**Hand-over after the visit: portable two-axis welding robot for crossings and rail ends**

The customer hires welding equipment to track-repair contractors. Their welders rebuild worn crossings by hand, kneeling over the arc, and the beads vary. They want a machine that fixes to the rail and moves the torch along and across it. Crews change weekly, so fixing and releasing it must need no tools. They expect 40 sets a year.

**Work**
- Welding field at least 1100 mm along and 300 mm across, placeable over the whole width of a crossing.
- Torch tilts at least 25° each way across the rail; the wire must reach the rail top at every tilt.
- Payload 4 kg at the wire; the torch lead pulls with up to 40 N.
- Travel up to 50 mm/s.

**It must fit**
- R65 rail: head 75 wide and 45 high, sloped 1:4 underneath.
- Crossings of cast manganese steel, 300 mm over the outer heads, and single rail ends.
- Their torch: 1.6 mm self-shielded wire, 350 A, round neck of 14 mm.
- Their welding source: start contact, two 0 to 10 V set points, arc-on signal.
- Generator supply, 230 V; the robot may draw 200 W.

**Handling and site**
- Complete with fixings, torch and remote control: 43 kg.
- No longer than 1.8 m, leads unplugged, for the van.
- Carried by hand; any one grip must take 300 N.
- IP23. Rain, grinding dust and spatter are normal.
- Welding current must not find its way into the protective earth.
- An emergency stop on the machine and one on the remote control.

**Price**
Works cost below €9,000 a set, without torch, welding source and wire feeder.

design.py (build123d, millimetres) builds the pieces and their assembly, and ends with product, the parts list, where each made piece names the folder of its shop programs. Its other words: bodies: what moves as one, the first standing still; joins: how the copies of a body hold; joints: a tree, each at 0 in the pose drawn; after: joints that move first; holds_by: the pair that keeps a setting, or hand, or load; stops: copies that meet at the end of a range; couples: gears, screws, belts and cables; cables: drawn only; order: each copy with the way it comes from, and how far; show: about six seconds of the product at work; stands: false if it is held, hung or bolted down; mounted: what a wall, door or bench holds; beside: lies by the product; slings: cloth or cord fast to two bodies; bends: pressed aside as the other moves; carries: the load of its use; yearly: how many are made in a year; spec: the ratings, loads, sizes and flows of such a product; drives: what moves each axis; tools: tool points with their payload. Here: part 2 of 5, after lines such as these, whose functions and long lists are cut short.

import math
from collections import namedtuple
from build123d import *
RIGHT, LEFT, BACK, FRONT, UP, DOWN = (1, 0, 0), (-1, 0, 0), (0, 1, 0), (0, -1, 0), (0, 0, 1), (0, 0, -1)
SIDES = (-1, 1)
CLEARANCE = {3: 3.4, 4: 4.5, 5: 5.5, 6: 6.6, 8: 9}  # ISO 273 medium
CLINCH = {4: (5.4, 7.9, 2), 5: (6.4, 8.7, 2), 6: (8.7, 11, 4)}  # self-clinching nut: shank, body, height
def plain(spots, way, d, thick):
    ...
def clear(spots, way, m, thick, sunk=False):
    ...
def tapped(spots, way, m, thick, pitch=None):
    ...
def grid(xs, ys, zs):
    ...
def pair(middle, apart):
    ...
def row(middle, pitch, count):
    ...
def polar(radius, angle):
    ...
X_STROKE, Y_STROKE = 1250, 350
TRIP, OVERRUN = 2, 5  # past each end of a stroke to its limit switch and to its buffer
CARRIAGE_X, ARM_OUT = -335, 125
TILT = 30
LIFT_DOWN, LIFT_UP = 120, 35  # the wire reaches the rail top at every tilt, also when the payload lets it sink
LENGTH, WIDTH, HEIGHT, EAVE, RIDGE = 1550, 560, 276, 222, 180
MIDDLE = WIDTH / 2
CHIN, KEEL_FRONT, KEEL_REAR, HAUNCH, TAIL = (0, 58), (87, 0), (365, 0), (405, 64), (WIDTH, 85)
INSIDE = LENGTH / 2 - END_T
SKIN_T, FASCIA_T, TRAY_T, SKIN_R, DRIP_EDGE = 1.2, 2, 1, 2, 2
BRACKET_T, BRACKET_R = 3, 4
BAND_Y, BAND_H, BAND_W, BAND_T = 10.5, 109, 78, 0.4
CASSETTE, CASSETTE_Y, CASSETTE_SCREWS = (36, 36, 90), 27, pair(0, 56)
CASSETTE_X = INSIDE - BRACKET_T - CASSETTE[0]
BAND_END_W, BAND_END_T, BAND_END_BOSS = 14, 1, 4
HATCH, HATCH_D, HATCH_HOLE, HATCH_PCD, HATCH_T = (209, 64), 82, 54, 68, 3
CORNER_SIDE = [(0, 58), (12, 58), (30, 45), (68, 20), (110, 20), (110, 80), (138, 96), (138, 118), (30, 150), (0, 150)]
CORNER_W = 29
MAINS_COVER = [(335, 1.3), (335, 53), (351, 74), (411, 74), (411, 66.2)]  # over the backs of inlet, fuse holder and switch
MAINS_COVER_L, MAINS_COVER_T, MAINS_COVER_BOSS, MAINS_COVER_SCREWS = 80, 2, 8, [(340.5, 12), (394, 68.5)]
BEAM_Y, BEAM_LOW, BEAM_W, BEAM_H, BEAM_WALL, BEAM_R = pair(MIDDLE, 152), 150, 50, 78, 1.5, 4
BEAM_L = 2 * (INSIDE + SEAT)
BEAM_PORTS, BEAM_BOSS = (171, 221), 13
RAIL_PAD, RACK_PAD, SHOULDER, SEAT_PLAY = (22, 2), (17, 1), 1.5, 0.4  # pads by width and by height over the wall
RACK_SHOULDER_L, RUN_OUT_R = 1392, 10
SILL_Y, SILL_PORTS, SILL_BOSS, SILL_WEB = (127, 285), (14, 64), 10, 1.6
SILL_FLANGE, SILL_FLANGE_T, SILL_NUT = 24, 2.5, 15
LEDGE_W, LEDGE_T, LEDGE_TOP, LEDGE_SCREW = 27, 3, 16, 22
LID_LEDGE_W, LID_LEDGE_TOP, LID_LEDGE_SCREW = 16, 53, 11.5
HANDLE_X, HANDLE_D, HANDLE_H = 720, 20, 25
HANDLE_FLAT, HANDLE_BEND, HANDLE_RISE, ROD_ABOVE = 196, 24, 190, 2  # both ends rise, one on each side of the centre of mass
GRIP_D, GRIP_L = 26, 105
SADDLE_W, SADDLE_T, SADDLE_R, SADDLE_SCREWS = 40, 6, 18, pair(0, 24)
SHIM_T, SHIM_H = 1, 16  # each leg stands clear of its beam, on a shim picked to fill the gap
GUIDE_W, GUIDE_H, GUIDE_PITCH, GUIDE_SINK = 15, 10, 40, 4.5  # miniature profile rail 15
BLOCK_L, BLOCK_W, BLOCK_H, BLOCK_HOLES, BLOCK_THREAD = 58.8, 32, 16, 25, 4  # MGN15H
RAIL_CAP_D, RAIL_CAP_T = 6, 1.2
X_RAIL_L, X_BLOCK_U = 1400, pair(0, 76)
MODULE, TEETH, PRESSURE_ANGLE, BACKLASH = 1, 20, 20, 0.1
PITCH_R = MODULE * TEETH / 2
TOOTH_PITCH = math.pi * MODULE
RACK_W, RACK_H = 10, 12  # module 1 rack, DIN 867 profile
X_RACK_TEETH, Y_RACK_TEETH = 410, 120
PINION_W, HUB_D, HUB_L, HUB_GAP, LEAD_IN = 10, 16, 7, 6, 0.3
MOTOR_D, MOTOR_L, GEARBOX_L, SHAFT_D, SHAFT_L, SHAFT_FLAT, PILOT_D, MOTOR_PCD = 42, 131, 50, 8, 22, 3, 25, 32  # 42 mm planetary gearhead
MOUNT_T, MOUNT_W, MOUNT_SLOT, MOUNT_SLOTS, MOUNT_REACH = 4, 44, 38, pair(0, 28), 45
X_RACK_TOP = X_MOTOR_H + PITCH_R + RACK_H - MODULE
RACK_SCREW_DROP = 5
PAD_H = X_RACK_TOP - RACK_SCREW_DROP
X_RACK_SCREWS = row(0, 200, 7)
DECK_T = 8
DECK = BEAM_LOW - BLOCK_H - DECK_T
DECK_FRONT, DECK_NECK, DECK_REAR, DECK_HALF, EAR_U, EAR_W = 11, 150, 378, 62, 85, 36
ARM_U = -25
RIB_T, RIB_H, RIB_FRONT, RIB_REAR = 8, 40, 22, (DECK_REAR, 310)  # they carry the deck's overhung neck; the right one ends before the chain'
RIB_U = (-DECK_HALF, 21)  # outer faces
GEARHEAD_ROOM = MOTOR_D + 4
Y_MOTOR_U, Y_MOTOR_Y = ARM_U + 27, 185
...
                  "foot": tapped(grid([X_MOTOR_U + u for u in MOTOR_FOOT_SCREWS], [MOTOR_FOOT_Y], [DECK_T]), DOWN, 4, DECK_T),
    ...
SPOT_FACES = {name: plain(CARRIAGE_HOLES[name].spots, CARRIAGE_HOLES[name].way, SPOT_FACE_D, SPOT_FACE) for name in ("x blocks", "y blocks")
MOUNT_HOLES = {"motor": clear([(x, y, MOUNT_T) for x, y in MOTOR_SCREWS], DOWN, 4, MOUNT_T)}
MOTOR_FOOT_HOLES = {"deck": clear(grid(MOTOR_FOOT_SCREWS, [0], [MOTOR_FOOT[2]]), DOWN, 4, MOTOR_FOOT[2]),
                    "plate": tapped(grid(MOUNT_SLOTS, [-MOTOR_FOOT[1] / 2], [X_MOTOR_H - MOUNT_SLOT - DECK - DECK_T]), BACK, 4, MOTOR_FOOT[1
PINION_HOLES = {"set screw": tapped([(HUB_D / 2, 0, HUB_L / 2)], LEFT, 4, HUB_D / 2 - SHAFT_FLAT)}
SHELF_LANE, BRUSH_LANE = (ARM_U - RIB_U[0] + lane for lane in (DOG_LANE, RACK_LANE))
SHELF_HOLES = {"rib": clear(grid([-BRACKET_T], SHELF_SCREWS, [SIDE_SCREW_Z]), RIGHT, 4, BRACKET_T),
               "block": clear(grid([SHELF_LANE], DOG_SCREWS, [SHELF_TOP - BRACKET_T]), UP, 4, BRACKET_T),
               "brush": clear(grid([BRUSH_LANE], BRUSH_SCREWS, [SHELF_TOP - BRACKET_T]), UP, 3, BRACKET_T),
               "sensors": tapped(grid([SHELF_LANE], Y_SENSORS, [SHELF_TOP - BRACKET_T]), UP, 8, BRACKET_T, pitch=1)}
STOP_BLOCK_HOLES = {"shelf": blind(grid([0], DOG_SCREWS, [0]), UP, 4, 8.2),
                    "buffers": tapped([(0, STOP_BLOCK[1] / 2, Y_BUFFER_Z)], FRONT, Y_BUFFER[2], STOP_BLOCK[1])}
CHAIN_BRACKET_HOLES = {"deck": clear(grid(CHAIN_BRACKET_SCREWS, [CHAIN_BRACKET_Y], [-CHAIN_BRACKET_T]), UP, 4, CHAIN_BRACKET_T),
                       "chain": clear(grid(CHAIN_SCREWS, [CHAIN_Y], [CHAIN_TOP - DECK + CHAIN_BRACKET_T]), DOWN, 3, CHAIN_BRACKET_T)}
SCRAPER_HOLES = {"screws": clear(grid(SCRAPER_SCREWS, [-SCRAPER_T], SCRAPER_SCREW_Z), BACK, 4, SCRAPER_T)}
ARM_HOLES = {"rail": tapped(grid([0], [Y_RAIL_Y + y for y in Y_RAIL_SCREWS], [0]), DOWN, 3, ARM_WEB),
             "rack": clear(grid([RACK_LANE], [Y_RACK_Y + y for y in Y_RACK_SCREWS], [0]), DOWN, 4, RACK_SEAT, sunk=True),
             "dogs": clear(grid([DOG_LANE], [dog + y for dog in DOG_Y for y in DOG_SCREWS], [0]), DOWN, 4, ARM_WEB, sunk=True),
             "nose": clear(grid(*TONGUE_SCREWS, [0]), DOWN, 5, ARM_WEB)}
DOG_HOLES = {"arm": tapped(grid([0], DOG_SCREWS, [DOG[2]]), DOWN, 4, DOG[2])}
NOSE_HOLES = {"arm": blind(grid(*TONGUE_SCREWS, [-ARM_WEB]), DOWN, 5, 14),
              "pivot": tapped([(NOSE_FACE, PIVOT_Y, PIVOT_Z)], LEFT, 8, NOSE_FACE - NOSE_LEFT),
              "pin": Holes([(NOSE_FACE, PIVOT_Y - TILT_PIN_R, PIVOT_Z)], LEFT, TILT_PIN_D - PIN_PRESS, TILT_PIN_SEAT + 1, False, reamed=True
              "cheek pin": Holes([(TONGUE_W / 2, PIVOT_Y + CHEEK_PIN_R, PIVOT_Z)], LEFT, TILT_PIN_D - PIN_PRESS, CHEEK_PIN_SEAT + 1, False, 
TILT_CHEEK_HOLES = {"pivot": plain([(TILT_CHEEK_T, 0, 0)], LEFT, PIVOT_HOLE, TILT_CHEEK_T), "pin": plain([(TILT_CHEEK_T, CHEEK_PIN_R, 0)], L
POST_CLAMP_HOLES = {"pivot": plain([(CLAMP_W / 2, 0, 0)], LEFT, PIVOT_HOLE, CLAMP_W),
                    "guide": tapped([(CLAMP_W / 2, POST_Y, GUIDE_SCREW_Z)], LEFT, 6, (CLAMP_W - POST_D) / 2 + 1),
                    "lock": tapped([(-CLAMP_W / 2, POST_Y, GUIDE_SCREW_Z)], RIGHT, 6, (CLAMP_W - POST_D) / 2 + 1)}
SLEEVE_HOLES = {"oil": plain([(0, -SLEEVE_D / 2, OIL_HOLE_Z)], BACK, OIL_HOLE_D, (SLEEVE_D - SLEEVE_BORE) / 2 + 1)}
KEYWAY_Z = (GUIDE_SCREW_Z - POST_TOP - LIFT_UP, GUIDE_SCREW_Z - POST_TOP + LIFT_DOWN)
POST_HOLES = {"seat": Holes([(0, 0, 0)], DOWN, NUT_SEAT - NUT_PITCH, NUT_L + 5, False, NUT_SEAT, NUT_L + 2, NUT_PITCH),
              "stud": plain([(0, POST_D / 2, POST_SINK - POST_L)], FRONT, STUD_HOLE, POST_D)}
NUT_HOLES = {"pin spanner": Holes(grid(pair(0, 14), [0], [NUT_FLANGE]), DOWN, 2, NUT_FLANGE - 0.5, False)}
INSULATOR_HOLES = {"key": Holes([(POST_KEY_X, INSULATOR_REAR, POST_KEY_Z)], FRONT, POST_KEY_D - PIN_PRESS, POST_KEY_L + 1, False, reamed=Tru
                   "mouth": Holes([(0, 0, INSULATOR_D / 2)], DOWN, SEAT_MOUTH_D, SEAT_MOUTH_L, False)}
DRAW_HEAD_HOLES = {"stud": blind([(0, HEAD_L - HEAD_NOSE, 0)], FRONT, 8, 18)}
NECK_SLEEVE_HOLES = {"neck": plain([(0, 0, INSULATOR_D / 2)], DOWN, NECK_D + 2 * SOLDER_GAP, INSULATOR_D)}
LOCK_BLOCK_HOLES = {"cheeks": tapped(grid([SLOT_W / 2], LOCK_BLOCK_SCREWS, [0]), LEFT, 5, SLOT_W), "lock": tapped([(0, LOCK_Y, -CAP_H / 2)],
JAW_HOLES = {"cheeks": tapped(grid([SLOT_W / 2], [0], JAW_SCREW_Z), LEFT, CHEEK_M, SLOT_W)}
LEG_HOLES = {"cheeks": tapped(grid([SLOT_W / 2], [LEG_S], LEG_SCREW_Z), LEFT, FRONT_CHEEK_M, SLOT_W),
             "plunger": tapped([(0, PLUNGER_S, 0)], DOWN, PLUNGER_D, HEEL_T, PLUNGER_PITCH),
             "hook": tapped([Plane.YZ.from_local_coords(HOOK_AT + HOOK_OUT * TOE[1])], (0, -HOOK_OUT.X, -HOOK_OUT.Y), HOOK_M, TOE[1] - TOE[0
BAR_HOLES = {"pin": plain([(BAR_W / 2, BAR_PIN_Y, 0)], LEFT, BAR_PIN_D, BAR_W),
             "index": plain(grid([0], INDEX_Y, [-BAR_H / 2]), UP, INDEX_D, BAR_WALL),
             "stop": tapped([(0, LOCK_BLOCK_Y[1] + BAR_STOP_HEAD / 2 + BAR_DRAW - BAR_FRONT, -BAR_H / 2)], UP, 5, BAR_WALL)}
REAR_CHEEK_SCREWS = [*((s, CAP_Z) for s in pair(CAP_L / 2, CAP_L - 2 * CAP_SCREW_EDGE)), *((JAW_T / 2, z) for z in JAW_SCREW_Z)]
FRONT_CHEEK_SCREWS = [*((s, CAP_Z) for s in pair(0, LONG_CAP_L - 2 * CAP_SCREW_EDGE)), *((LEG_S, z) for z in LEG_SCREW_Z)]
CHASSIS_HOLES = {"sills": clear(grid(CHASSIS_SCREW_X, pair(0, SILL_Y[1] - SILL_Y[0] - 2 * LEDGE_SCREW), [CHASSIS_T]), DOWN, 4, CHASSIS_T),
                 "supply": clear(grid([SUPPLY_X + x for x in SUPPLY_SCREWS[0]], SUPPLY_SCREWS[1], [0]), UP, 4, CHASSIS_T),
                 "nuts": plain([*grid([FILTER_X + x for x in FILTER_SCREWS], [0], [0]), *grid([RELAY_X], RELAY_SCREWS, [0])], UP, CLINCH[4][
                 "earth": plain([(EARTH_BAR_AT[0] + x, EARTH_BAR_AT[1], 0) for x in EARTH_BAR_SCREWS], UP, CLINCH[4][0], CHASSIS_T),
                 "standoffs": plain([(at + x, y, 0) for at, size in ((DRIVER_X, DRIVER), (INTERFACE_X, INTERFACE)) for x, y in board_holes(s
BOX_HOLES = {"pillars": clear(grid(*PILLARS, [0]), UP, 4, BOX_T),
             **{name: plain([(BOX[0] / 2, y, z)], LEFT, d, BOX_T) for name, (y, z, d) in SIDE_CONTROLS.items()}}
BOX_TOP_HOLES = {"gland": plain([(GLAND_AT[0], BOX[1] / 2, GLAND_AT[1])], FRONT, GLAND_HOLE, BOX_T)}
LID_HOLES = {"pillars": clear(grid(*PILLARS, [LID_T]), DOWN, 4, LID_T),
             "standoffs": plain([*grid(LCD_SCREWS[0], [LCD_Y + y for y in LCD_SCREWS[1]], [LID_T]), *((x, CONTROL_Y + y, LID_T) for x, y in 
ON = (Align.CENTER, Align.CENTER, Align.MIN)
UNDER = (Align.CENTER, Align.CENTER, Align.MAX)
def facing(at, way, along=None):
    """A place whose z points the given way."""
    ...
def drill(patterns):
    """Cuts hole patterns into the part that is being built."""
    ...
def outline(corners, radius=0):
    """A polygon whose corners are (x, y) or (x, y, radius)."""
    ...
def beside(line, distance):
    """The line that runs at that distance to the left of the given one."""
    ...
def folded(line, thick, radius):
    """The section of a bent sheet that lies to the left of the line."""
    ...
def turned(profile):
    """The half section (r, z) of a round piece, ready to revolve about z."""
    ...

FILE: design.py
def make_mains_cover():
    floor = beside([(MAINS_COVER[0][0], 0), KEEL_REAR, HAUNCH, TAIL], MAINS_COVER[0][1])[1:3]
    side = outline([*MAINS_COVER, floor[1], (*floor[0], SKIN_R)])
    inner = beside(MAINS_COVER, -MAINS_COVER_T)
    with BuildPart() as cover:
        extrude(Plane.YZ * side, MAINS_COVER_L)
        extrude(Plane.YZ * outline([(inner[0][0], 0), *inner[1:-1], (inner[-1][0], 0)]), MAINS_COVER_L - MAINS_COVER_T, mode=Mode.SUBTRACT)
        with BuildSketch(Plane.YZ):
            with Locations(MAINS_COVER_SCREWS):
                Circle(MAINS_COVER_BOSS / 2)
        extrude(amount=MAINS_COVER_L)
        drill(MAINS_COVER_HOLES)
    return cover.part


def corner_bracket(side):
    with BuildPart() as bracket:
        extrude(folded([(-CORNER_W, FASCIA_T), (0, FASCIA_T), (0, MIDDLE)], BRACKET_T, BRACKET_R), EAVE)
        extrude(Plane.YZ * outline(CORNER_SIDE), -CORNER_W, mode=Mode.INTERSECT)
        if side < 0:
            mirror(about=Plane.YZ, mode=Mode.REPLACE)
        drill(corner_holes(side))
    return bracket.part


def make_left_corner_bracket():
    return corner_bracket(-1)


def make_right_corner_bracket():
    return corner_bracket(1)


def make_service_cover():
    with BuildPart() as cover:
        Cylinder(HATCH_D / 2, HATCH_T, align=ON)
        drill({"screws": clear([(x, y, HATCH_T) for x, y in HATCH_SCREWS], DOWN, 3, HATCH_T), "breather": plain([(0, 0, HATCH_T)], DOWN, 5, HATCH_T)})
    return cover.part


RACK_PAD_Z = PAD_H - BEAM_LOW


def beam_section():
    """As extruded, with its pads a shoulder's height too thick."""
    low, high = (h - BEAM_LOW for h in BEAM_PORTS)
    width, height = BEAM_W - 2 * RACK_PAD[1], BEAM_H - RAIL_PAD[1]
    with BuildSketch() as section:
        with Locations((0, BEAM_H - height / 2)):
            RectangleRounded(width, height, BEAM_R)
            RectangleRounded(width - 2 * BEAM_WALL, height - 2 * BEAM_WALL, BEAM_R - BEAM_WALL, mode=Mode.SUBTRACT)
        with Locations((0, -SHOULDER)):
            Rectangle(RAIL_PAD[0], SHOULDER + RAIL_PAD[1], align=(Align.CENTER, Align.MIN))
        with Locations((-width / 2, RACK_PAD_Z)):
            Rectangle(SHOULDER + RACK_PAD[1], RACK_PAD[0], align=(Align.MAX, Align.CENTER))
        with Locations((0, 4.5)):  # rib for the rail's screws
            RectangleRounded(7, 9, 1)
        with Locations((3 - BEAM_W / 2, RACK_PAD_Z)):  # rib for the rack's screws
            RectangleRounded(6, 8, 1)
        with Locations((0, low / 2)):
            Rectangle(3, low)
        with Locations((0, BEAM_H - 2)):
            Rectangle(9, 3)
        with Locations((0, low), (0, high)):  # screw ports
            Circle(BEAM_BOSS / 2)
            Circle(BEAM_HOLES["ports 1"].d / 2, mode=Mode.SUBTRACT)
    return section.sketch


def make_beam():
    with BuildPart() as beam:
        extrude(Plane.YZ * beam_section(), BEAM_L / 2, both=True)
        with BuildSketch():  # the rail's seat; its shoulder ends with the rail
            Rectangle(BEAM_L, BEAM_W)
            with Locations((0, -GUIDE_W / 2)):
                Rectangle(X_RAIL_L, RAIL_PAD[0], align=(Align.CENTER, Align.MAX), mode=Mode.SUBTRACT)
        extrude(amount=-SHOULDER, mode=Mode.SUBTRACT)
        with Locations((0, -BEAM_W / 2, X_RACK_TOP - BEAM_LOW)):  # the rack's seat
            Box(BEAM_L, RUN_OUT_R, RACK_PAD[0], align=(Align.CENTER, Align.MAX, Align.MAX), mode=Mode.SUBTRACT)
        with BuildSketch():  # its shoulder runs out before the saddles
            with Locations([(side * BEAM_L / 2, -BEAM_W / 2 - RUN_OUT_R) for side in SIDES]):
                SlotCenterToCenter(BEAM_L - RACK_SHOULDER_L, 2 * RUN_OUT_R)
        extrude(amount=BEAM_H, mode=Mode.SUBTRACT)
        drill(BEAM_HOLES)
    return beam.part


def sill_section():
    with BuildSketch() as section:
        with Locations((-SILL_WEB / 2, TRAY_T)):
            Rectangle(SILL_WEB, SILL_PORTS[1] - TRAY_T, align=Align.MIN)
            Rectangle(SILL_FLANGE, SILL_FLANGE_T, align=Align.MIN)
        for width, top in ((LEDGE_W, LEDGE_TOP), (LID_LEDGE_W, LID_LEDGE_TOP)):
            with Locations((0, top)):
                RectangleRounded(width, LEDGE_T, 0.5, align=Align.MAX)
        with Locations([(0, h) for h in SILL_PORTS]):  # screw ports
            Circle(SILL_BOSS / 2)
            Circle(SILL_HOLES["ports 1"].d / 2, mode=Mode.SUBTRACT)
    return section.sketch


def make_sill():
    with BuildPart() as sill:
        extrude(Plane.YZ * sill_section(), INSIDE, both=True)
        drill(SILL_HOLES)
    return sill.part


def make_handle_saddle():
    front, rear = pair(MIDDLE, 2 * SADDLE_HALF)
    low, top = PAD_H - 9, HEIGHT - SKIN_T
    with BuildPart() as saddle:
        extrude(Plane.YZ * folded([(rear, low), (rear, top), (front, top), (front, low)], SADDLE_T, SADDLE_R), SADDLE_W / 2, both=True)
        drill(SADDLE_HOLES)
    return saddle.part


def make_saddle_shim():
    with BuildPart() as shim:
        with BuildSketch():
            RectangleRounded(SADDLE_W, SHIM_H, 2)
        extrude(amount=SHIM_T)
        drill({"screws": clear(grid(SADDLE_SCREWS, [0], [0]), UP, 4, SHIM_T)})
    return shim.part


def make_handle_bar():
    end = [(HANDLE_FLAT / 2 - MITRE * z, z) for z in pair(0, HANDLE_H)]
    with BuildPart() as bar:
        extrude(Plane.YZ * outline([*end, *((-y, z) for y, z in end[::-1])]), HANDLE_D / 2, both=True)
        fillet(bar.edges().filter_by(Axis.Y), BAR_R)
        drill(HANDLE_HOLES)
    return bar.part


def make_grip_rod():
    with BuildPart() as rod:
        Cylinder(HANDLE_D / 2, HANDLE_RISE, align=ON)
        drill(ROD_HOLES)
    return rod.part


def make_stop_bracket():
    flag = X_STROKE / 2 + TRIP + X_SENSOR_U - X_STOP  # this edge trips the limit switch
    half = MIDDLE - BEAM_Y[0] + 10
    with BuildPart() as bracket:
        extrude(Plane.XZ * folded([(BRACKET_T, -32), (BRACKET_T, 0), (flag, 0)], BRACKET_T, BRACKET_R), half, both=True)
        with Locations([(flag, side * half, 0) for side in SIDES]):  # room for the rails
            Box(28, 2 * half - EAR_W, 4 * BRACKET_T, mode=Mode.SUBTRACT)
        drill(STOP_HOLES)
    return bracket.part


# ================================================================ carriage and drives
def deck_outline():
    ear = [(DECK_HALF, MIDDLE - EAR_W / 2, 7), (EAR_U, MIDDLE - EAR_W / 2, 5), (EAR_U, MIDDLE + EAR_W / 2, 5), (DECK_HALF, MIDDLE + EAR_W / 2, 7)]
    return outline([(RIB_U[0], DECK_FRONT, 3), (RIB_U[1], DECK_FRONT, 3), (RIB_U[1], DECK_NECK, 7), (DECK_HALF, DECK_NECK, 5), *ear,
                    (DECK_HALF, DECK_REAR, 5), (-DECK_HALF, DECK_REAR), *((-u, y, r) for u, y, r in ear[::-1])])


def deck_windows():
    with BuildSketch() as windows:
        with Locations((ARM_U + 3, MIDDLE)):
            RectangleRounded(48, 100, 9)
    return windows.sketch


def rib_outlines():
    with BuildSketch() as ribs:
        for u, rear in zip((RIB_U[0], RIB_U[1] - RIB_T), RIB_REAR):
            with Locations((u, RIB_FRONT)):
                Rectangle(RIB_T, rear - RIB_FRONT, align=Align.MIN)
    return ribs.sketch


def lug_outline():
    with BuildSketch() as lug:
        with Locations((LUG_FACE - LUG_W / 2, Y_MOTOR_Y)):
            RectangleRounded(LUG_W, LUG_L, 1)
    return lug.sketch


def make_carriage():
    with BuildPart() as carriage:
        extrude(deck_outline(), DECK_T)
        extrude(deck_windows(), DECK_T, mode=Mode.SUBTRACT)
        extrude(rib_outlines(), -RIB_H)
        with Locations((RIB_U[1] - RIB_T / 2, Y_MOTOR_Y, Y_MOTOR_Z)):
            Box(RIB_T, GEARHEAD_ROOM, GEARHEAD_ROOM, mode=Mode.SUBTRACT)
        extrude(lug_outline(), -LUG_H)
        drill(CARRIAGE_HOLES)
        drill(SPOT_FACES)
    return carriage.part


def mount_outline():
    half = MOUNT_W / 2
    return outline([(-half, -half, 8), (half, -half, 8), (half, MOUNT_REACH, 3), (-half, MOUNT_REACH, 3)])


def mount_slots():
    with BuildSketch() as slots:  # they set the backlash
        with Locations([(x, MOUNT_SLOT) for x in MOUNT_SLOTS]):
            SlotCenterToCenter(2, CLEARANCE[4], rotation=90)
    return slots.sketch


def make_motor_plate():
    with BuildPart() as plate:
        extrude(mount_outline(), MOUNT_T)
        Cylinder(PILOT_D / 2, MOUNT_T, align=ON, mode=Mode.SUBTRACT)
        Cone(PILOT_D / 2 + LEAD_IN, PILOT_D / 2, LEAD_IN, align=ON, mode=Mode.SUBTRACT)
        extrude(mount_slots(), MOUNT_T, mode=Mode.SUBTRACT)
        drill(MOUNT_HOLES)
    return plate.part


def make_motor_foot():
    with BuildPart() as foot:
        Box(*MOTOR_FOOT, align=ON)
        drill(MOTOR_FOOT_HOLES)
    return foot.part


def pinion_teeth():
    """Involute teeth, the first on the x axis."""
    base, root, tip = PITCH_R * math.cos(math.radians(PRESSURE_ANGLE)), PITCH_R - 1.25 * MODULE, PITCH_R + MODULE
    involute = lambda r: math.tan(math.acos(base / r)) - math.acos(base / r)
    half = lambda r: math.degrees((TOOTH_PITCH / 2 - BACKLASH) / (2 * PITCH_R) + involute(PITCH_R) - involute(r))
    radii, step = [base + (tip - base) * k / 4 for k in range(5)], 360 / TEETH
    with BuildSketch() as teeth:
        with BuildLine():
            for a in (k * step for k in range(TEETH)):
                for side in SIDES:
                    Line(polar(root, a + side * half(base)), polar(base, a + side * half(base)))
                    Spline([polar(r, a + side * half(r)) for r in radii])
                ThreePointArc(polar(tip, a - half(tip)), polar(tip, a), polar(tip, a + half(tip)))
                ThreePointArc(polar(root, a + half(base)), polar(root, a + step / 2), polar(root, a + step - half(base)))
        make_face()
    return teeth.sketch


def make_pinion():
    with BuildPart() as pinion:
        Cylinder(HUB_D / 2, HUB_L, align=ON)
        extrude(Plane.XY.offset(HUB_L) * pinion_teeth(), PINION_W, dir=UP)
        Hole(SHAFT_D / 2)
        Cone(SHAFT_D / 2 + LEAD_IN, SHAFT_D / 2, LEAD_IN, align=ON, mode=Mode.SUBTRACT)
        drill(PINION_HOLES)
    return pinion.part


def make_stop_shelf():
    line = [(-BRACKET_T, -2), (-BRACKET_T, SHELF_TOP - BRACKET_T), (BRUSH_LANE + 8, SHELF_TOP - BRACKET_T)]
    with BuildPart() as shelf:
        extrude(Plane.XZ * folded(line, BRACKET_T, BRACKET_R), SHELF_L / 2, both=True)
        drill(SHELF_HOLES)
    return shelf.part


def make_buffer_block():
    with BuildPart() as block:
        Box(*STOP_BLOCK, align=ON)
        drill(STOP_BLOCK_HOLES)
    return block.part


def make_chain_bracket():
    low = CHAIN_TOP - DECK
    line = [(CHAIN_BRACKET_Y - 7, -CHAIN_BRACKET_T), (CHAIN_BRACKET_STEP, -CHAIN_BRACKET_T), (CHAIN_BRACKET_STEP - CHAIN_BRACKET_T - low, low), (CHAIN_Y + CHAIN_W / 2, low)]
    with BuildPart() as bracket:
        extrude(Plane.YZ * folded(line, CHAIN_BRACKET_T, SKIN_R), CHAIN_BRACKET_W / 2, both=True)
        drill(CHAIN_BRACKET_HOLES)
    return bracket.part


def rail_window(play):
    """The Y rail's section with that play, as the carriage sees it."""
    return Plane.XZ * Pos(0, -BLOCK_H) * guide_section(play)


def make_scraper():
    with BuildPart() as scraper:
        with BuildSketch(Plane.XZ):
            with Locations((0, (SCRAPER_TOP + SCRAPER_LOW) / 2)):
                RectangleRounded(SCRAPER_W, SCRAPER_TOP - SCRAPER_LOW, 5)
            with Locations((0, -BLOCK_H + SCRAPER_PLAY)):
                Rectangle(SCRAPER_GAP, ARM_H, align=(Align.CENTER, Align.MAX), mode=Mode.SUBTRACT)
        extrude(amount=SCRAPER_T)
        extrude(rail_window(SCRAPER_PLAY), SCRAPER_T, mode=Mode.SUBTRACT)
        drill(SCRAPER_HOLES)
    return scraper.part


def make_arm_wiper():
    with BuildPart() as wiper:
        with BuildSketch(Plane.XZ):
            with Locations((0, (SCRAPER_TOP + WIPER_LOW) / 2)):
                RectangleRounded(WIPER_W, SCRAPER_TOP - WIPER_LOW, 3)
            with Locations((0, -BLOCK_H - WIPER_GRIP)):  # it stays clear of the rack's teeth
                Rectangle(ARM_W - 2 * WIPER_GRIP, ARM_H + SCRAPER_PLAY, align=(Align.CENTER, Align.MAX), mode=Mode.SUBTRACT)
        extrude(amount=WIPER_T)
        extrude(rail_window(-WIPER_GRIP), WIPER_T, mode=Mode.SUBTRACT)
        drill(SCRAPER_HOLES)
    return wiper.part


# ================================================================ arm and torch holder
def arm_floor():
    """The channel's floor beside and ahead of the rack's ledge; it runs out at both ends."""
    half, ledge, front, rear = ARM_W / 2 - ARM_LEG, RACK_LANE - RACK_W / 2, ARM_FRONT - 10, ARM_REAR + 10
    return outline([(-half, front), (half, front), (half, RACK_SEAT_FRONT), (ledge, RACK_SEAT_FRONT, 2), (ledge, rear), (-half, rear)], 8.5)


def make_arm():
    with BuildPart() as arm:
        with Locations((0, (ARM_FRONT + ARM_REAR) / 2, 0)):
            Box(ARM_W, ARM_REAR - ARM_FRONT, ARM_H, align=UNDER)
            with Locations((0, 0, -RACK_SEAT)):  # the channel shields rack and dogs
                Box(ARM_W - 2 * ARM_LEG, ARM_REAR - ARM_FRONT, ARM_H, align=UNDER, mode=Mode.SUBTRACT)
        extrude(Plane.XY.offset(-ARM_WEB) * arm_floor(), -ARM_H, mode=Mode.SUBTRACT)
        drill(ARM_HOLES)
    return arm.part


def make_stop_dog():
    with BuildPart() as dog:
        Box(*DOG, align=ON)
        drill(DOG_HOLES)
    return dog.part


def nose_outline():
    half, tail, front, tip = TONGUE_W / 2, ARM_FRONT + TONGUE_L, ARM_FRONT - NOSE_BODY, PIVOT_Y - NOSE_TIP
    return outline([(half, tail, 3), (-half, tail, 3), (-half, ARM_FRONT - 6, 5.5), (NOSE_LEFT, ARM_FRONT - 6, 3), (NOSE_LEFT, tip, 3),
                    (NOSE_FACE, tip, 1), (NOSE_FACE, front, 5.5), (half, front, 3)])


def nose_panel():
    with BuildSketch() as panel:
        with Locations(NOSE_PANEL_AT):
            RectangleRounded(*NOSE_PANEL, 5.5)
    return panel.sketch


def make_nose_block():
    with BuildPart() as nose:
        extrude(Plane.XY.offset(PIVOT_Z) * nose_outline(), NOSE_H / 2, both=True)
        with Locations((0, ARM_FRONT, -ARM_WEB)):  # the tongue lies in the arm's channel
            Box(2 * ARM_W, 2 * TONGUE_L, NOSE_H, align=(Align.CENTER, Align.MIN, Align.MIN), mode=Mode.SUBTRACT)
        extrude(Plane.XY.offset(PIVOT_Z + NOSE_H / 2) * nose_panel(), -NOSE_PANEL_DEPTH, mode=Mode.SUBTRACT)
        drill(NOSE_HOLES)
    return nose.part


def make_friction_lining():
    with BuildPart() as lining:
        with BuildSketch(Plane.YZ):
            Circle(NOSE_H / 2)
            Circle(LINING_EYE / 2, mode=Mode.SUBTRACT)
        extrude(amount=LINING_T)
    return lining.part


def make_tilt_cheek():
    with BuildPart() as cheek:
        with BuildSketch(Plane.YZ):
            with Locations((TILT_CHEEK_L / 2 - NOSE_TIP, 0)):
                RectangleRounded(TILT_CHEEK_L, NOSE_H, 6)
        extrude(amount=TILT_CHEEK_T)
        drill(TILT_CHEEK_HOLES)
    return cheek.part


def post_clamp_outline():
    lug, (front, rear) = NOSE_H / 2, pair(POST_Y, CLAMP_W)
    return outline([(lug, -lug, lug), (lug, CLAMP_TOP, lug), (front, CLAMP_TOP, 1), (front, BARREL_LOW), (rear, BARREL_LOW), (rear, -lug, 7)])


def tilt_slot():
    with BuildSketch() as slot:  # its ends stop the tilt
        with BuildLine(mode=Mode.PRIVATE):
            way = CenterArc((0, 0), TILT_PIN_R, 180 - TILT, 2 * TILT)
        SlotArc(way, TILT_SLOT_W)
    return slot.sketch


def make_post_clamp():
    with BuildPart() as clamp:
        extrude(Plane.YZ * post_clamp_outline(), CLAMP_W / 2, both=True)
        with BuildSketch(Plane.XY.offset(CLAMP_LOW)):  # the barrel below guides the post
            with Locations((0, POST_Y)):
                Circle(CLAMP_W)
                Circle(SLEEVE_D / 2, mode=Mode.SUBTRACT)
        extrude(amount=BARREL_LOW - CLAMP_LOW, mode=Mode.SUBTRACT)
        extrude(Plane.YZ.offset(-CLAMP_W / 2) * tilt_slot(), TILT_SLOT_DEPTH, dir=RIGHT, mode=Mode.SUBTRACT)
        with Locations((0, POST_Y, CLAMP_TOP)):
            CounterBoreHole(POST_D / 2, SPIGOT_D / 2, SPIGOT_ROOM)
            Cone(SPIGOT_D / 2, SPIGOT_D / 2 + SPIGOT_LEAD_IN, SPIGOT_LEAD_IN, align=UNDER, mode=Mode.SUBTRACT)
        with Locations((0, POST_Y, BARREL_LOW)):
            Cone(POST_D / 2 + SPIGOT_LEAD_IN, POST_D / 2, SPIGOT_LEAD_IN, align=ON, mode=Mode.SUBTRACT)
        drill(POST_CLAMP_HOLES)
    return clamp.part


SLEEVE_PROFILE = [((SPIGOT_D + PRESS) / 2 - 0.4, -SPIGOT_L), ((SPIGOT_D + PRESS) / 2, 1 - SPIGOT_L), ((SPIGOT_D + PRESS) / 2, 0), (SLEEVE_D / 2, 0),
                  (SLEEVE_D / 2, SLEEVE_L - COLLAR_L), (COLLAR_D / 2, SLEEVE_L - COLLAR_L), (COLLAR_D / 2, SLEEVE_L - 1), (COLLAR_D / 2 - 1, SLEEVE_L)]

SLEEVE_EYE = 8.2


def make_post_sleeve():
    with BuildPart() as sleeve:
        revolve(turned([(0, -SPIGOT_L), *SLEEVE_PROFILE, (0, SLEEVE_L)]))
        with Locations((0, 0, SLEEVE_L - SLEEVE_CAP)):
            Cylinder(SLEEVE_BORE / 2, SLEEVE_L + SPIGOT_L, align=UNDER, mode=Mode.SUBTRACT)
        Hole(SLEEVE_EYE / 2)
        drill(SLEEVE_HOLES)
    return sleeve.part


def keyway():
    with BuildSketch() as slot:  # its ends stop the lift
        with Locations((0, sum(KEYWAY_Z) / 2)):
            SlotCenterToCenter(LIFT_UP + LIFT_DOWN, KEYWAY_W, rotation=90)
    return slot.sketch


def make_post():
    with BuildPart() as post:
        Cylinder((POST_D - POST_PLAY) / 2, POST_L, align=UNDER, rotation=(0, 0, 45))
        foot = post.faces().sort_by(Axis.Z)[0]
        chamfer(foot.edges(), *POST_LEAD_IN, reference=foot)
        with Locations((POST_FLAT, 0, -POST_L)):
            Box(POST_D, POST_D, POST_FLAT_L, align=(Align.MIN, Align.CENTER, Align.MIN), mode=Mode.SUBTRACT)
        Hole(POST_D / 2 - POST_WALL)
        extrude(Plane.YZ.offset(POST_D / 2) * keyway(), -KEYWAY_DEPTH, mode=Mode.SUBTRACT)
        extrude(outline([(VEE_DEPTH - POST_D / 2, 0), (-POST_D / 2, VEE_DEPTH), (-POST_D / 2, -VEE_DEPTH)]), -POST_L, mode=Mode.SUBTRACT)
        drill(POST_HOLES)
    return post.part


NUT_NECK = NUT_SEAT - 1.4 * NUT_PITCH
NUT_PROFILE = [(NUT_NECK / 2, -NUT_L), (NUT_SEAT / 2, 0.7 - NUT_L), (NUT_SEAT / 2, 0), (POST_D / 2 - 0.5, 0), (POST_D / 2 - 0.5, NUT_FLANGE)]


def make_post_nut():
    with BuildPart() as nut:
        revolve(turned([(0, -NUT_L), *NUT_PROFILE, (0, NUT_FLANGE)]))
        with BuildSketch():  # thread relief
            Circle(POST_D / 2)
            Circle(NUT_NECK / 2, mode=Mode.SUBTRACT)
        extrude(amount=-NUT_RELIEF, mode=Mode.SUBTRACT)
        Hole(ROD_THREAD / 2)
        drill(NUT_HOLES)
    return nut.part


def make_insulator():
    with BuildPart() as insulator:
        with BuildSketch(Plane.XZ.offset(-INSULATOR_REAR)):
            Circle(INSULATOR_D / 2)
        extrude(amount=INSULATOR_REAR + INSULATOR_FRONT)
        chamfer(insulator.edges().filter_by(GeomType.CIRCLE), INSULATOR_CHAMFER)
        with Locations(Plane.XZ.offset(INSULATOR_FRONT)):
            CounterBoreHole(STUD_HOLE / 2, HEAD_BORE / 2, HEAD_ROOM)
        with Locations((0, 0, INSULATOR_D / 2)):
            Cylinder(POST_SEAT / 2, POST_SEAT_L, align=UNDER, mode=Mode.SUBTRACT)
        with Locations((0, -NECK_Y, 0)):  # the vee
            Box(NECK_SQUARE, NECK_SQUARE, 2 * INSULATOR_D, rotation=(0, 0, 45), mode=Mode.SUBTRACT)
        drill(INSULATOR_HOLES)
    return insulator.part


def make_draw_head():
    with BuildPart() as head:
        with BuildSketch(Plane.XZ.offset(HEAD_NOSE - HEAD_L)):
            Circle(HEAD_D / 2)
        extrude(amount=HEAD_L)
        chamfer(head.edges().filter_by(GeomType.CIRCLE), INSULATOR_CHAMFER)
        Box(NECK_SQUARE + NECK_PLAY, NECK_SQUARE + NECK_PLAY, 2 * HEAD_D, rotation=(0, 0, 45), mode=Mode.SUBTRACT)
        drill(DRAW_HEAD_HOLES)
    return head.part


def make_neck_sleeve():
    with BuildPart() as sleeve:
        Box(NECK_SQUARE, NECK_SQUARE, INSULATOR_D)
        drill(NECK_SLEEVE_HOLES)
    return sleeve.part


# ================================================================ feet, cross bars and clamps
def foot_cheek(side):
    line = [(FOOT_HALF, FOOT_TOP - FOOT_LIP), (FOOT_HALF, FOOT_TOP), (SLOT_W / 2, FOOT_TOP), (SLOT_W / 2, -BAR_H)]
    with BuildPart() as cheek:
        extrude(Plane.XZ * folded(line, BRACKET_T, BRACKET_R), WIDTH, both=True)
        extrude(Plane.YZ * outline(FOOT_SIDE), 2 * FOOT_HALF, mode=Mode.INTERSECT)
        if side < 0:
            mirror(about=Plane.YZ, mode=Mode.REPLACE)
        drill(foot_holes(side))
    return cheek.part


def make_left_foot_cheek():
    return foot_cheek(-1)


def make_right_foot_cheek():
    return foot_cheek(1)


def make_foot_spacer():
    with BuildPart() as spacer:
        Cylinder(SPACER_D / 2, SLOT_W)
        chamfer(spacer.edges().filter_by(GeomType.CIRCLE), SPACER_CHAMFER)
        Hole(SPACER_THREAD / 2)
    return spacer.part


def make_lock_block():
    with BuildPart() as block:
        with Locations((0, sum(LOCK_BLOCK_Y) / 2, 0)):
            Box(SLOT_W, LOCK_BLOCK_Y[1] - LOCK_BLOCK_Y[0], CAP_H)
        drill(LOCK_BLOCK_HOLES)
    return block.part


def make_cross_bar():
    with BuildPart() as bar:
        with BuildSketch(Plane.XZ):
            RectangleRounded(BAR_W, BAR_H, BAR_R)
            Rectangle(BAR_W - 2 * BAR_WALL, BAR_H - 2 * BAR_WALL, mode=Mode.SUBTRACT)
        extrude(amount=-BAR_L)
        drill(BAR_HOLES)
    return bar.part


def make_clamp_cap():
    with BuildPart() as cap:
        Box(SLOT_W, CAP_L, CAP_H)
        drill(cap_holes(CAP_L, 0, CHEEK_M))
    return cap.part


def make_long_cap():
    with BuildPart() as cap:
        Box(SLOT_W, LONG_CAP_L, CAP_H)
        drill(cap_holes(LONG_CAP_L, LOCK_S, FRONT_CHEEK_M))
    return cap.part


def make_jaw():
    with BuildPart() as jaw:
        Box(SLOT_W, JAW_T, JAW_L, align=UNDER)
        drill(JAW_HOLES)
    return jaw.part


def hook_leg_outline():
    inner, outer = pair(LEG_S, JAW_T)
    upper, lower = (HOOK_AT + HOOK_OUT * run - HOOK_ACROSS * TOE_HALF for run in TOE)
    rise = math.tan(math.radians(HOOK_LEAN))
    return outline([(inner, 0, 1), (HEEL_S, 0, 1), (HEEL_S, -HEEL_T, 2), (outer, -HEEL_T, 7), (outer, lower.Y + rise * (outer - lower.X), 4),
                    (lower.X, lower.Y, 2), (upper.X, upper.Y, 2), (inner, upper.Y + rise * (inner - upper.X), 7)])


def make_hook_leg():
    with BuildPart() as leg:
        extrude(Plane.YZ * hook_leg_outline(), SLOT_W / 2, both=True)
        drill(LEG_HOLES)
    return leg.part


def clamp_cheek(corners, screws, thick, m):
    with BuildPart() as cheek:
        extrude(Plane.YZ * outline(corners), thick / 2, both=True)
        drill({"screws": clear([(thick / 2, s, z) for s, z in screws], LEFT, m, thick)})
    return cheek.part


def make_rear_clamp_cheek():
    return clamp_cheek(REAR_CHEEK, REAR_CHEEK_SCREWS, CHEEK_T, CHEEK_M)


def make_front_clamp_cheek():
    return clamp_cheek(FRONT_CHEEK, FRONT_CHEEK_SCREWS, FRONT_CHEEK_T, FRONT_CHEEK_M)


# ================================================================ electrics
def make_electrics_plate():
    with BuildPart() as plate:
        with BuildSketch():
            with Locations((sum(CHASSIS_X) / 2, 0)):
                RectangleRounded(CHASSIS_X[1] - CHASSIS_X[0], CHASSIS_W, 4)
            for x, (length, width) in ((DRIVER_X, DRIVER), (INTERFACE_X, INTERFACE)):  # air under the boards
                with Locations((x, 0)):
                    RectangleRounded(length - 30, width - 10, 6, mode=Mode.SUBTRACT)
        extrude(amount=CHASSIS_T)
        drill(CHASSIS_HOLES)
    return plate.part


TROUGH_LID_HOLES = {"sills": clear(grid(TROUGH_LID_SCREWS, pair(0, SILL_Y[1] - SILL_Y[0] - 2 * LID_LEDGE_SCREW), [TROUGH_LID_T]), DOWN, 4, TROUGH_LID_T)}


def make_electrics_lid():
    with BuildPart() as lid:
        with BuildSketch():
            RectangleRounded(TROUGH_LID_L, CHASSIS_W, 1)
        extrude(amount=TROUGH_LID_T)
        drill(TROUGH_LID_HOLES)
    return lid.part


def circuit_board(size):
    with BuildPart() as board:
        Box(*size, PCB_T, align=ON)
        with Locations(board_holes(size)):
            Hole(3.2 / 2)
    return board.part


def make_driver_board():
    return circuit_board(DRIVER)


def make_interface_board():
    return circuit_board(INTERFACE)


def make_pendant_board():
    return circuit_board(CONTROL)


# ================================================================ pendant
BOX_RIM = BOX[2] - GASKET_T + GASKET_SQUEEZE


def make_pendant_box():
    x = BOX[0] / 2
    with BuildPart() as box:
        extrude(Plane.XZ * folded([(-x, BOX_RIM), (-x, 0), (x, 0), (x, BOX_RIM)], BOX_T, BOX_R), BOX[1] / 2, both=True)
        drill(BOX_HOLES)
    return box.part


def box_end(side, holes):
    """It fills one end of the box, and is welded all round."""
    x = BOX[0] / 2 - BOX_T
    with BuildPart() as end:
        extrude(Plane.XZ.offset(-side * BOX[1] / 2) * outline([(-x, BOX_RIM), (-x, BOX_T, BOX_R), (x, BOX_T, BOX_R), (x, BOX_RIM)]), side * BOX_T)
        drill(holes)
    return end.part


def make_pendant_top():
    return box_end(1, BOX_TOP_HOLES)


def make_pendant_base():
    return box_end(-1, {})


def make_pendant_lid():
    with BuildPart() as lid:
        with BuildSketch():
            RectangleRounded(*LID_SIZE, 3)
            with Locations((0, LCD_Y)):
                RectangleRounded(*WINDOW, 1, mode=Mode.SUBTRACT)
            with Locations((0, TAIL_Y)):  # for the keypad's tail
                SlotOverall(26, 4, mode=Mode.SUBTRACT)
        extrude(amount=LID_T)
        drill(LID_HOLES)
    return lid.part


def make_pendant_gasket():
    with BuildPart() as gasket:
        with BuildSketch():
            RectangleRounded(*LID_SIZE, 3)
            RectangleRounded(*(side - 2 * GASKET_W for side in LID_SIZE), 2, mode=Mode.SUBTRACT)
        extrude(amount=-GASKET_T)
    return gasket.part


def make_cage_hoop():
    x, y = HOOP[0] / 2, HOOP[1] / 2
    with BuildPart() as hoop:
        with BuildLine():
            FilletPolyline((HOOP_GAP / 2, -y), (x, -y), (x, y), (-x, y), (-x, -y), (-HOOP_GAP / 2, -y), radius=HOOP_R)
        with BuildSketch(Plane((HOOP_GAP / 2, -y, 0), z_dir=RIGHT)):
            Circle(HOOP_D / 2)
            Circle(HOOP_D / 2 - CAGE_WALL, mode=Mode.SUBTRACT)
        sweep()
    return hoop.part


def coped_tube(end, saddles):
    """A tube along x, notched to sit on hoops that cross it along z."""
    with BuildPart() as tube:
        with BuildSketch(Plane.YZ.offset(COPE)):
            Circle(STRUT_D / 2)
            Circle(STRUT_D / 2 - CAGE_WALL, mode=Mode.SUBTRACT)
        extrude(amount=end - COPE)
        with Locations([(x, 0) for x in saddles]):
            Hole(HOOP_D / 2)
    return tube.part


STRUT_SPAN = HOOP_Z[1] - HOOP_Z[0]


def make_cage_strut():
    return coped_tube(STRUT_SPAN - COPE, (0, STRUT_SPAN))


def make_cage_handle():
    return coped_tube(CAGE_HANDLE_L, (0,))


def make_cage_strap():
    with BuildPart() as strap:
        with BuildSketch():
            RectangleRounded(HOOP[0] - 2, STRAP_W, 2)
            with Locations([(x, 0) for x in pair(0, HOOP[0])]):
                Circle(STRUT_D / 2, mode=Mode.SUBTRACT)
            with Locations([(x, PILLARS[1][-1] - STRUT_Y[1]) for x in PILLARS[0]]):
                Circle(5 / 2, mode=Mode.SUBTRACT)
        extrude(amount=STRAP_T)
    return strap.part


# ================================================================ standard parts
def hexagon(across, z, height, mode=Mode.ADD):
    with BuildSketch() as shape:
        RegularPolygon(across / 2, 6, major_radius=False)
    extrude(Plane.XY.offset(z) * shape.sketch, height, mode=mode)


def shank(m, length):
    return [(0, -length), (0.39 * m, -length), (m / 2, 0.11 * m - length), (m / 2, 0)]


def make_cap_screw(m, length):  # ISO 4762
    head, key = {3: (5.5, 2.5), 4: (7, 3), 5: (8.5, 4), 6: (10, 5)}[m]
    with BuildPart() as screw:
        revolve(turned([*shank(m, length), (head / 2, 0), (head / 2, 0.9 * m), (0.45 * head, m), (0, m)]))
        hexagon(key, m, -0.55 * m, Mode.SUBTRACT)
    return screw.part


def make_button_screw(m, length):  # ISO 7380
    head, key = {3: (5.7, 2), 4: (7.6, 2.5), 5: (9.5, 3), 6: (10.5, 4), 8: (14, 5)}[m]
    with BuildPart() as screw:
        with BuildSketch(Plane.XZ):
            with BuildLine():
                Polyline((0.62 * key, 0.55 * m), (0, 0.55 * m), *shank(m, length), (head / 2, 0), (head / 2, 0.08 * m))
                RadiusArc((0.62 * key, 0.55 * m), (head / 2, 0.08 * m), 0.6 * head)
            make_face()
        revolve()
        hexagon(key, 0.55 * m, -0.33 * m, Mode.SUBTRACT)
    return screw.part


def make_sunk_screw(m, length):  # ISO 10642
    with BuildPart() as screw:
        revolve(turned([*shank(m, length)[:-1], (m / 2, -0.62 * m), (1.12 * m, 0), (0, 0)]))
        hexagon(0.625 * m, 0, -0.45 * m, Mode.SUBTRACT)
    return screw.part


def make_set_screw(m, length):  # ISO 4026
    with BuildPart() as screw:
        revolve(turned([*shank(m, length), (0, 0)]))
        hexagon(m / 2, 0, -0.4 * m, Mode.SUBTRACT)
    return screw.part


def make_dog_screw(m, length):  # ISO 4028
    with BuildPart() as screw:
        revolve(turned([(0, -length), (m / 3, -length), (m / 3, m / 2 - length), *shank(m, length - m / 2)[1:], (0, 0)]))
        hexagon(m / 2, 0, -0.4 * m, Mode.SUBTRACT)
    return screw.part


def make_lock_nut(m, across, metal):  # ISO 10511
    with BuildPart() as nut:
        hexagon(across, 0, metal)
        with Locations((0, 0, metal)):
            Cone(0.47 * across, 0.4 * across, 1.8, align=ON)
        Hole(m / 2)
    return nut.part


def make_nut(m, across, height):
    with BuildPart() as nut:
        hexagon(across, 0, height)
        Hole(m / 2)
    return nut.part


def make_ring(bore, d, height):
    with BuildPart() as ring:
        Cylinder(d / 2, height, align=ON)
        Hole(bore / 2)
    return ring.part


def make_dowel(d, length):  # ISO 8734
    with BuildPart() as pin:
        Cylinder(d / 2, length, align=ON)
        chamfer(pin.edges().filter_by(GeomType.CIRCLE), 0.3)
    return pin.part


def make_spring_pin(d, length):  # ISO 8752, as fitted
    with BuildPart() as pin:
        Cylinder(d / 2, length)
        chamfer(pin.edges().filter_by(GeomType.CIRCLE), 0.1 * d)
        Hole(0.3 * d)
        Box(d, 0.12 * d, length, align=(Align.MIN, Align.CENTER, Align.CENTER), mode=Mode.SUBTRACT)
    return pin.part


def make_disc_spring():  # as fitted
    return make_hollow((DISC_D / 2, 0), (DISC_D / 2, DISC_T), (DISC_EYE / 2, DISC_FITTED), (DISC_EYE / 2, DISC_FITTED - DISC_T))


def make_clinch_nut(m):
    hole, body, height = CLINCH[m]
    with BuildPart() as nut:
        Cylinder(body / 2, height, align=ON)
        Cylinder(hole / 2, 0.9, align=UNDER)
        Hole(m / 2)
    return nut.part


def make_round(*profile):
    """A bought piece of one half section (r, z), closed on its axis."""
    with BuildPart() as piece:
        revolve(turned([(0, profile[0][1]), *profile, (0, profile[-1][1])]))
    return piece.part


def make_hollow(*profile):
    with BuildPart() as piece:
        revolve(turned(list(profile)))
    return piece.part


def guide_section(play=0):
    w, n = GUIDE_W / 2 + play, 6.3 + play
    half = [(w, -2 * abs(play)), (w, 4.5), (n, 5.8), (n, 6.8), (w, 8), (w, 9.5 + play), (w - 0.5, GUIDE_H + play)]
    return outline([*half, *((-y, z) for y, z in half[::-1])])


def make_guide_rail(length):
    with BuildPart() as rail:
        extrude(Plane.YZ * guide_section(), length / 2, both=True)
        with Locations([(x, 0, GUIDE_H) for x in row(0, GUIDE_PITCH, length // GUIDE_PITCH)]):
            CounterBoreHole(3.5 / 2, RAIL_CAP_D / 2, GUIDE_SINK)
    return rail.part


BLOCK_TAPS = tapped(grid(pair(0, BLOCK_HOLES), pair(0, BLOCK_HOLES), [BLOCK_H]), DOWN, 3, BLOCK_THREAD)


def make_guide_block():
    with BuildPart() as block:
        with Locations((0, 0, 4)):
            Box(43.4, BLOCK_W, BLOCK_H - 4, align=ON)
            Box(BLOCK_L, BLOCK_W - 1, BLOCK_H - 4.6, align=ON)  # end caps with wipers
        extrude(Plane.YZ * guide_section(0.05), BLOCK_L, both=True, mode=Mode.SUBTRACT)
        drill({"taps": BLOCK_TAPS})
    return block.part


def rack(teeth, gap_at, holes):
    """Its back is z = 0 and its teeth point down; a gap lies at x = gap_at."""
    lean, length = math.tan(math.radians(PRESSURE_ANGLE)), teeth * TOOTH_PITCH
    mouth, floor = TOOTH_PITCH / 4 + MODULE * lean, TOOTH_PITCH / 4 - 1.25 * MODULE * lean
    gaps = [x for k in range(-teeth, teeth) if abs(x := gap_at + k * TOOTH_PITCH) < length / 2 - mouth - 0.2]
    flanks = [(x + dx, z) for x in gaps for dx, z in ((-mouth, -RACK_H), (-floor, 2.25 * MODULE - RACK_H), (floor, 2.25 * MODULE - RACK_H), (mouth, -RACK_H))]
    with BuildPart() as bar:
        extrude(Plane.XZ * outline([(-length / 2, 0), (-length / 2, -RACK_H), *flanks, (length / 2, -RACK_H), (length / 2, 0)]), RACK_W / 2, both=True)
        drill({"screws": holes})
    return bar.part


X_RACK_HOLES = clear(grid(X_RACK_SCREWS, [-RACK_W / 2], [-RACK_SCREW_DROP]), BACK, 4, RACK_W)
Y_RACK_TAPS = tapped(grid(Y_RACK_SCREWS, [0], [0]), DOWN, 4, 7.5)
MOTOR_TAPS = tapped([(x, y, 0) for x, y in MOTOR_SCREWS], DOWN, 4, 8)
ENCODER_PLUG, MOTOR_PLUG = ((MOTOR_D / 2 + 2, 0, z - MOTOR_L) for z in (7, 22))


def make_x_rack():
    return rack(X_RACK_TEETH, CARRIAGE_X, X_RACK_HOLES)


def make_y_rack():
    return rack(Y_RACK_TEETH, Y_MOTOR_Y + ARM_OUT - Y_RACK_Y, Y_RACK_TAPS)


def make_gearhead():
    with BuildPart() as box:
        Cylinder(MOTOR_D / 2, GEARBOX_L, align=UNDER)
        chamfer(box.edges().filter_by(GeomType.CIRCLE), 0.4)
        Cylinder(PILOT_D / 2 - 0.02, 2.5, align=ON)
        Cylinder(SHAFT_D / 2 + 0.03, 16, mode=Mode.SUBTRACT)
        drill({"taps": MOTOR_TAPS})
    return box.part


def make_motor():
    with BuildPart() as motor:
        with Locations((0, 0, -GEARBOX_L)):
            Cylinder(MOTOR_D / 2 - 0.1, MOTOR_L - GEARBOX_L - 14, align=UNDER)
        fillet(motor.edges().group_by(Axis.Z)[0], 1.2)
        with Locations(MOTOR_PLUG):  # keyed two-way plug
            Box(6, 10, 7, align=(Align.MAX, Align.CENTER, Align.CENTER))
    return motor.part


def make_encoder():
    with BuildPart() as encoder:
        with Locations((0, 0, ENCODER_PLUG[2])):
            Cylinder(19, 14)
            Box(ENCODER_PLUG[0], 15, 8, align=(Align.MIN, Align.CENTER, Align.CENTER))  # keyed six-way plug
    return encoder.part


def make_motor_shaft():
    with BuildPart() as shaft:
        with Locations((0, 0, SHAFT_L)):
            Cylinder(SHAFT_D / 2 - 0.01, SHAFT_L + 8, align=UNDER)
        chamfer(shaft.edges().group_by(Axis.Z)[-1], 0.4)
        with Locations((SHAFT_FLAT + SHAFT_D / 2, 0, SHAFT_L)):
            Box(SHAFT_D, SHAFT_D, 16, align=UNDER, mode=Mode.SUBTRACT)
    return shaft.part


def make_buffer(d, length, m, stud):
    return make_round((m / 2, -stud), (m / 2, 0), (d / 2, 0), (d / 2, length, 1.5))


def make_limit_switch():
    return make_round((4, -SENSOR_L), (4, 0, 0.5))


CHAIN_TAPS = tapped(grid(CHAIN_SCREWS, [0], [0]), UP, 3, 4)


def make_chain_end():
    with BuildPart() as end:
        with BuildSketch(Plane.XZ):
            RectangleRounded(CHAIN_END_L, CHAIN_H, 3, align=(Align.CENTER, Align.MIN))
        extrude(amount=CHAIN_W / 2, both=True)
        with Locations((0, 0, 4)):
            Box(CHAIN_END_L, CHAIN_W - 7, CHAIN_H, align=ON, mode=Mode.SUBTRACT)
        drill({"taps": CHAIN_TAPS})
    return end.part


def make_junction_box():
    with BuildPart() as box:
        Box(*JUNCTION, align=UNDER)
        fillet(box.edges().filter_by(Axis.Z), 3)
        drill({"screws": clear(grid([0], JUNCTION_SCREWS, [0]), DOWN, 4, JUNCTION[2])})
    return box.part


BRUSH_TAPS = tapped(grid([0], BRUSH_SCREWS, [0]), UP, 3, BRUSH[2])
BRISTLE_ROOT = (0, 0, 1)
BRISTLES = (RACK_W, 1, BRUSH_DIP - BLOCK_H - RACK_SEAT - RACK_H - SHELF_TOP - BRISTLE_ROOT[2])


def make_brush_back():
    with BuildPart() as back:
        Box(*BRUSH, align=ON)
        with Locations(BRISTLE_ROOT):
            Box(*BRISTLES, align=ON, mode=Mode.SUBTRACT)
        drill({"taps": BRUSH_TAPS})
    return back.part


def make_bristles():
    with BuildPart() as bristles:
        with Locations(BRISTLE_ROOT):
            Box(*BRISTLES, align=ON)
    return bristles.part


CASSETTE_TAPS = tapped(grid([CASSETTE[0]], [0], CASSETTE_SCREWS), LEFT, 3, 6)
BAND_END_TAP = tapped([(0, 0, SCRAPER_SCREW_Z[1])], BACK, 4, BAND_END_BOSS)
BAND_SPANS = {side: (side * CASSETTE_X, CARRIAGE_X + ARM_U + u + side * BAND_END_W / 2) for side, u in zip(SIDES, SCRAPER_SCREWS)}


def make_band_cassette():
    with BuildPart() as cassette:
        Box(*CASSETTE, align=(Align.MIN, Align.CENTER, Align.CENTER))
        fillet(cassette.edges().filter_by(Axis.Z).sort_by_distance((0, -CASSETTE[1], 0))[1:], 6)  # the band leaves by the fourth corner
        drill({"taps": CASSETTE_TAPS})
    return cassette.part


def make_band(side):
    """As much of it as is drawn out."""
    with BuildPart() as band:
        Box(abs(BAND_SPANS[side][0] - BAND_SPANS[side][1]), BAND_T, BAND_W)
    return band.part


def make_band_end():
    with BuildPart() as end:
        with Locations((0, BAND_END_T / 2, BAND_H - DECK)):
            Box(BAND_END_W, BAND_END_T, BAND_W)
        with Locations(facing(BAND_END_TAP.spots[0], BACK)):
            Cylinder(4, BAND_END_BOSS, align=ON)
        drill({"deck": clear([(0, 0, SCRAPER_SCREW_Z[0])], BACK, 4, BAND_END_T), "boss": BAND_END_TAP})
    return end.part


def make_grip():
    ribs = [c for z in range(14, GRIP_L - 14, 12) for c in ((GRIP_D / 2, z), (GRIP_D / 2 - 0.8, z + 1.5), (GRIP_D / 2, z + 3))]
    bore = HANDLE_D / 2 - 0.3  # stretched over the rod
    return make_hollow((0, GRIP_L - 3), (bore, GRIP_L - 3), (bore, 0), (GRIP_D / 2 + 0.8, 0), (GRIP_D / 2 + 0.8, 4), (GRIP_D / 2, 6), *ribs, (GRIP_D / 2 + 0.8, GRIP_L, 5), (0, GRIP_L))


def make_star_knob(d, m, stud, ball=0):  # DIN 6336; a ball point of that radius ends the stud
    with BuildPart() as knob:
        with BuildSketch(Plane.XY.offset(0.32 * d)) as star:
            Circle(d / 2)
            with PolarLocations(0.58 * d, 5):
                Circle(0.23 * d, mode=Mode.SUBTRACT)
            fillet(star.vertices(), 0.06 * d)
        extrude(amount=0.33 * d)
        fillet(knob.faces().sort_by(Axis.Z)[-1].edges(), 0.04 * d)
        revolve(turned([*shank(m, stud - ball / 2), (0.18 * d, 0), (0.2 * d, 0.33 * d), (0, 0.33 * d)]))
        if ball:
            with Locations((0, 0, ball - stud)):
                Sphere(ball)
    return knob.part


def make_t_handle():
    with BuildPart() as handle:
        wing = [(9, 10, 0), (15, 20, 8), (40, 23, 3), (40, 32, 4)]
        extrude(Plane.XZ * outline([*wing, (0, 36, 120), *((-x, z, r) for x, z, r in wing[::-1])]), 7, both=True)
        revolve(turned([(0, 0), (7, 0), (7, 1), (10, 2), (11, 24, 3), (0, 24)]))
        Cylinder(ROD_THREAD / 2, 16, align=ON, mode=Mode.SUBTRACT)
    return handle.part


def make_clamping_lever(stud, stem=0):
    with BuildPart() as lever:
        for x, z, w, h in [(0, 22, 6.8, 5.5), (24, 27, 6, 4.7), (51, 38, 7, 4.8), (78, 43, 7.5, 4.4)]:
            with BuildSketch(Plane((x, 0, stem + z), x_dir=BACK, z_dir=RIGHT)):
                Ellipse(w, h)
        loft()
        revolve(turned([*shank(8, stud), (8, 0), (8, stem + 8), (11, stem + 8), (9.7, stem + 31, 1.5), (0, stem + 31)]))
    return lever.part


def make_height_lock():
    return make_round((LOCK_POINT, -LOCK_STUD), (3, 3 - LOCK_POINT - LOCK_STUD), (3, 0), (6, 0), (6, 42, 2))
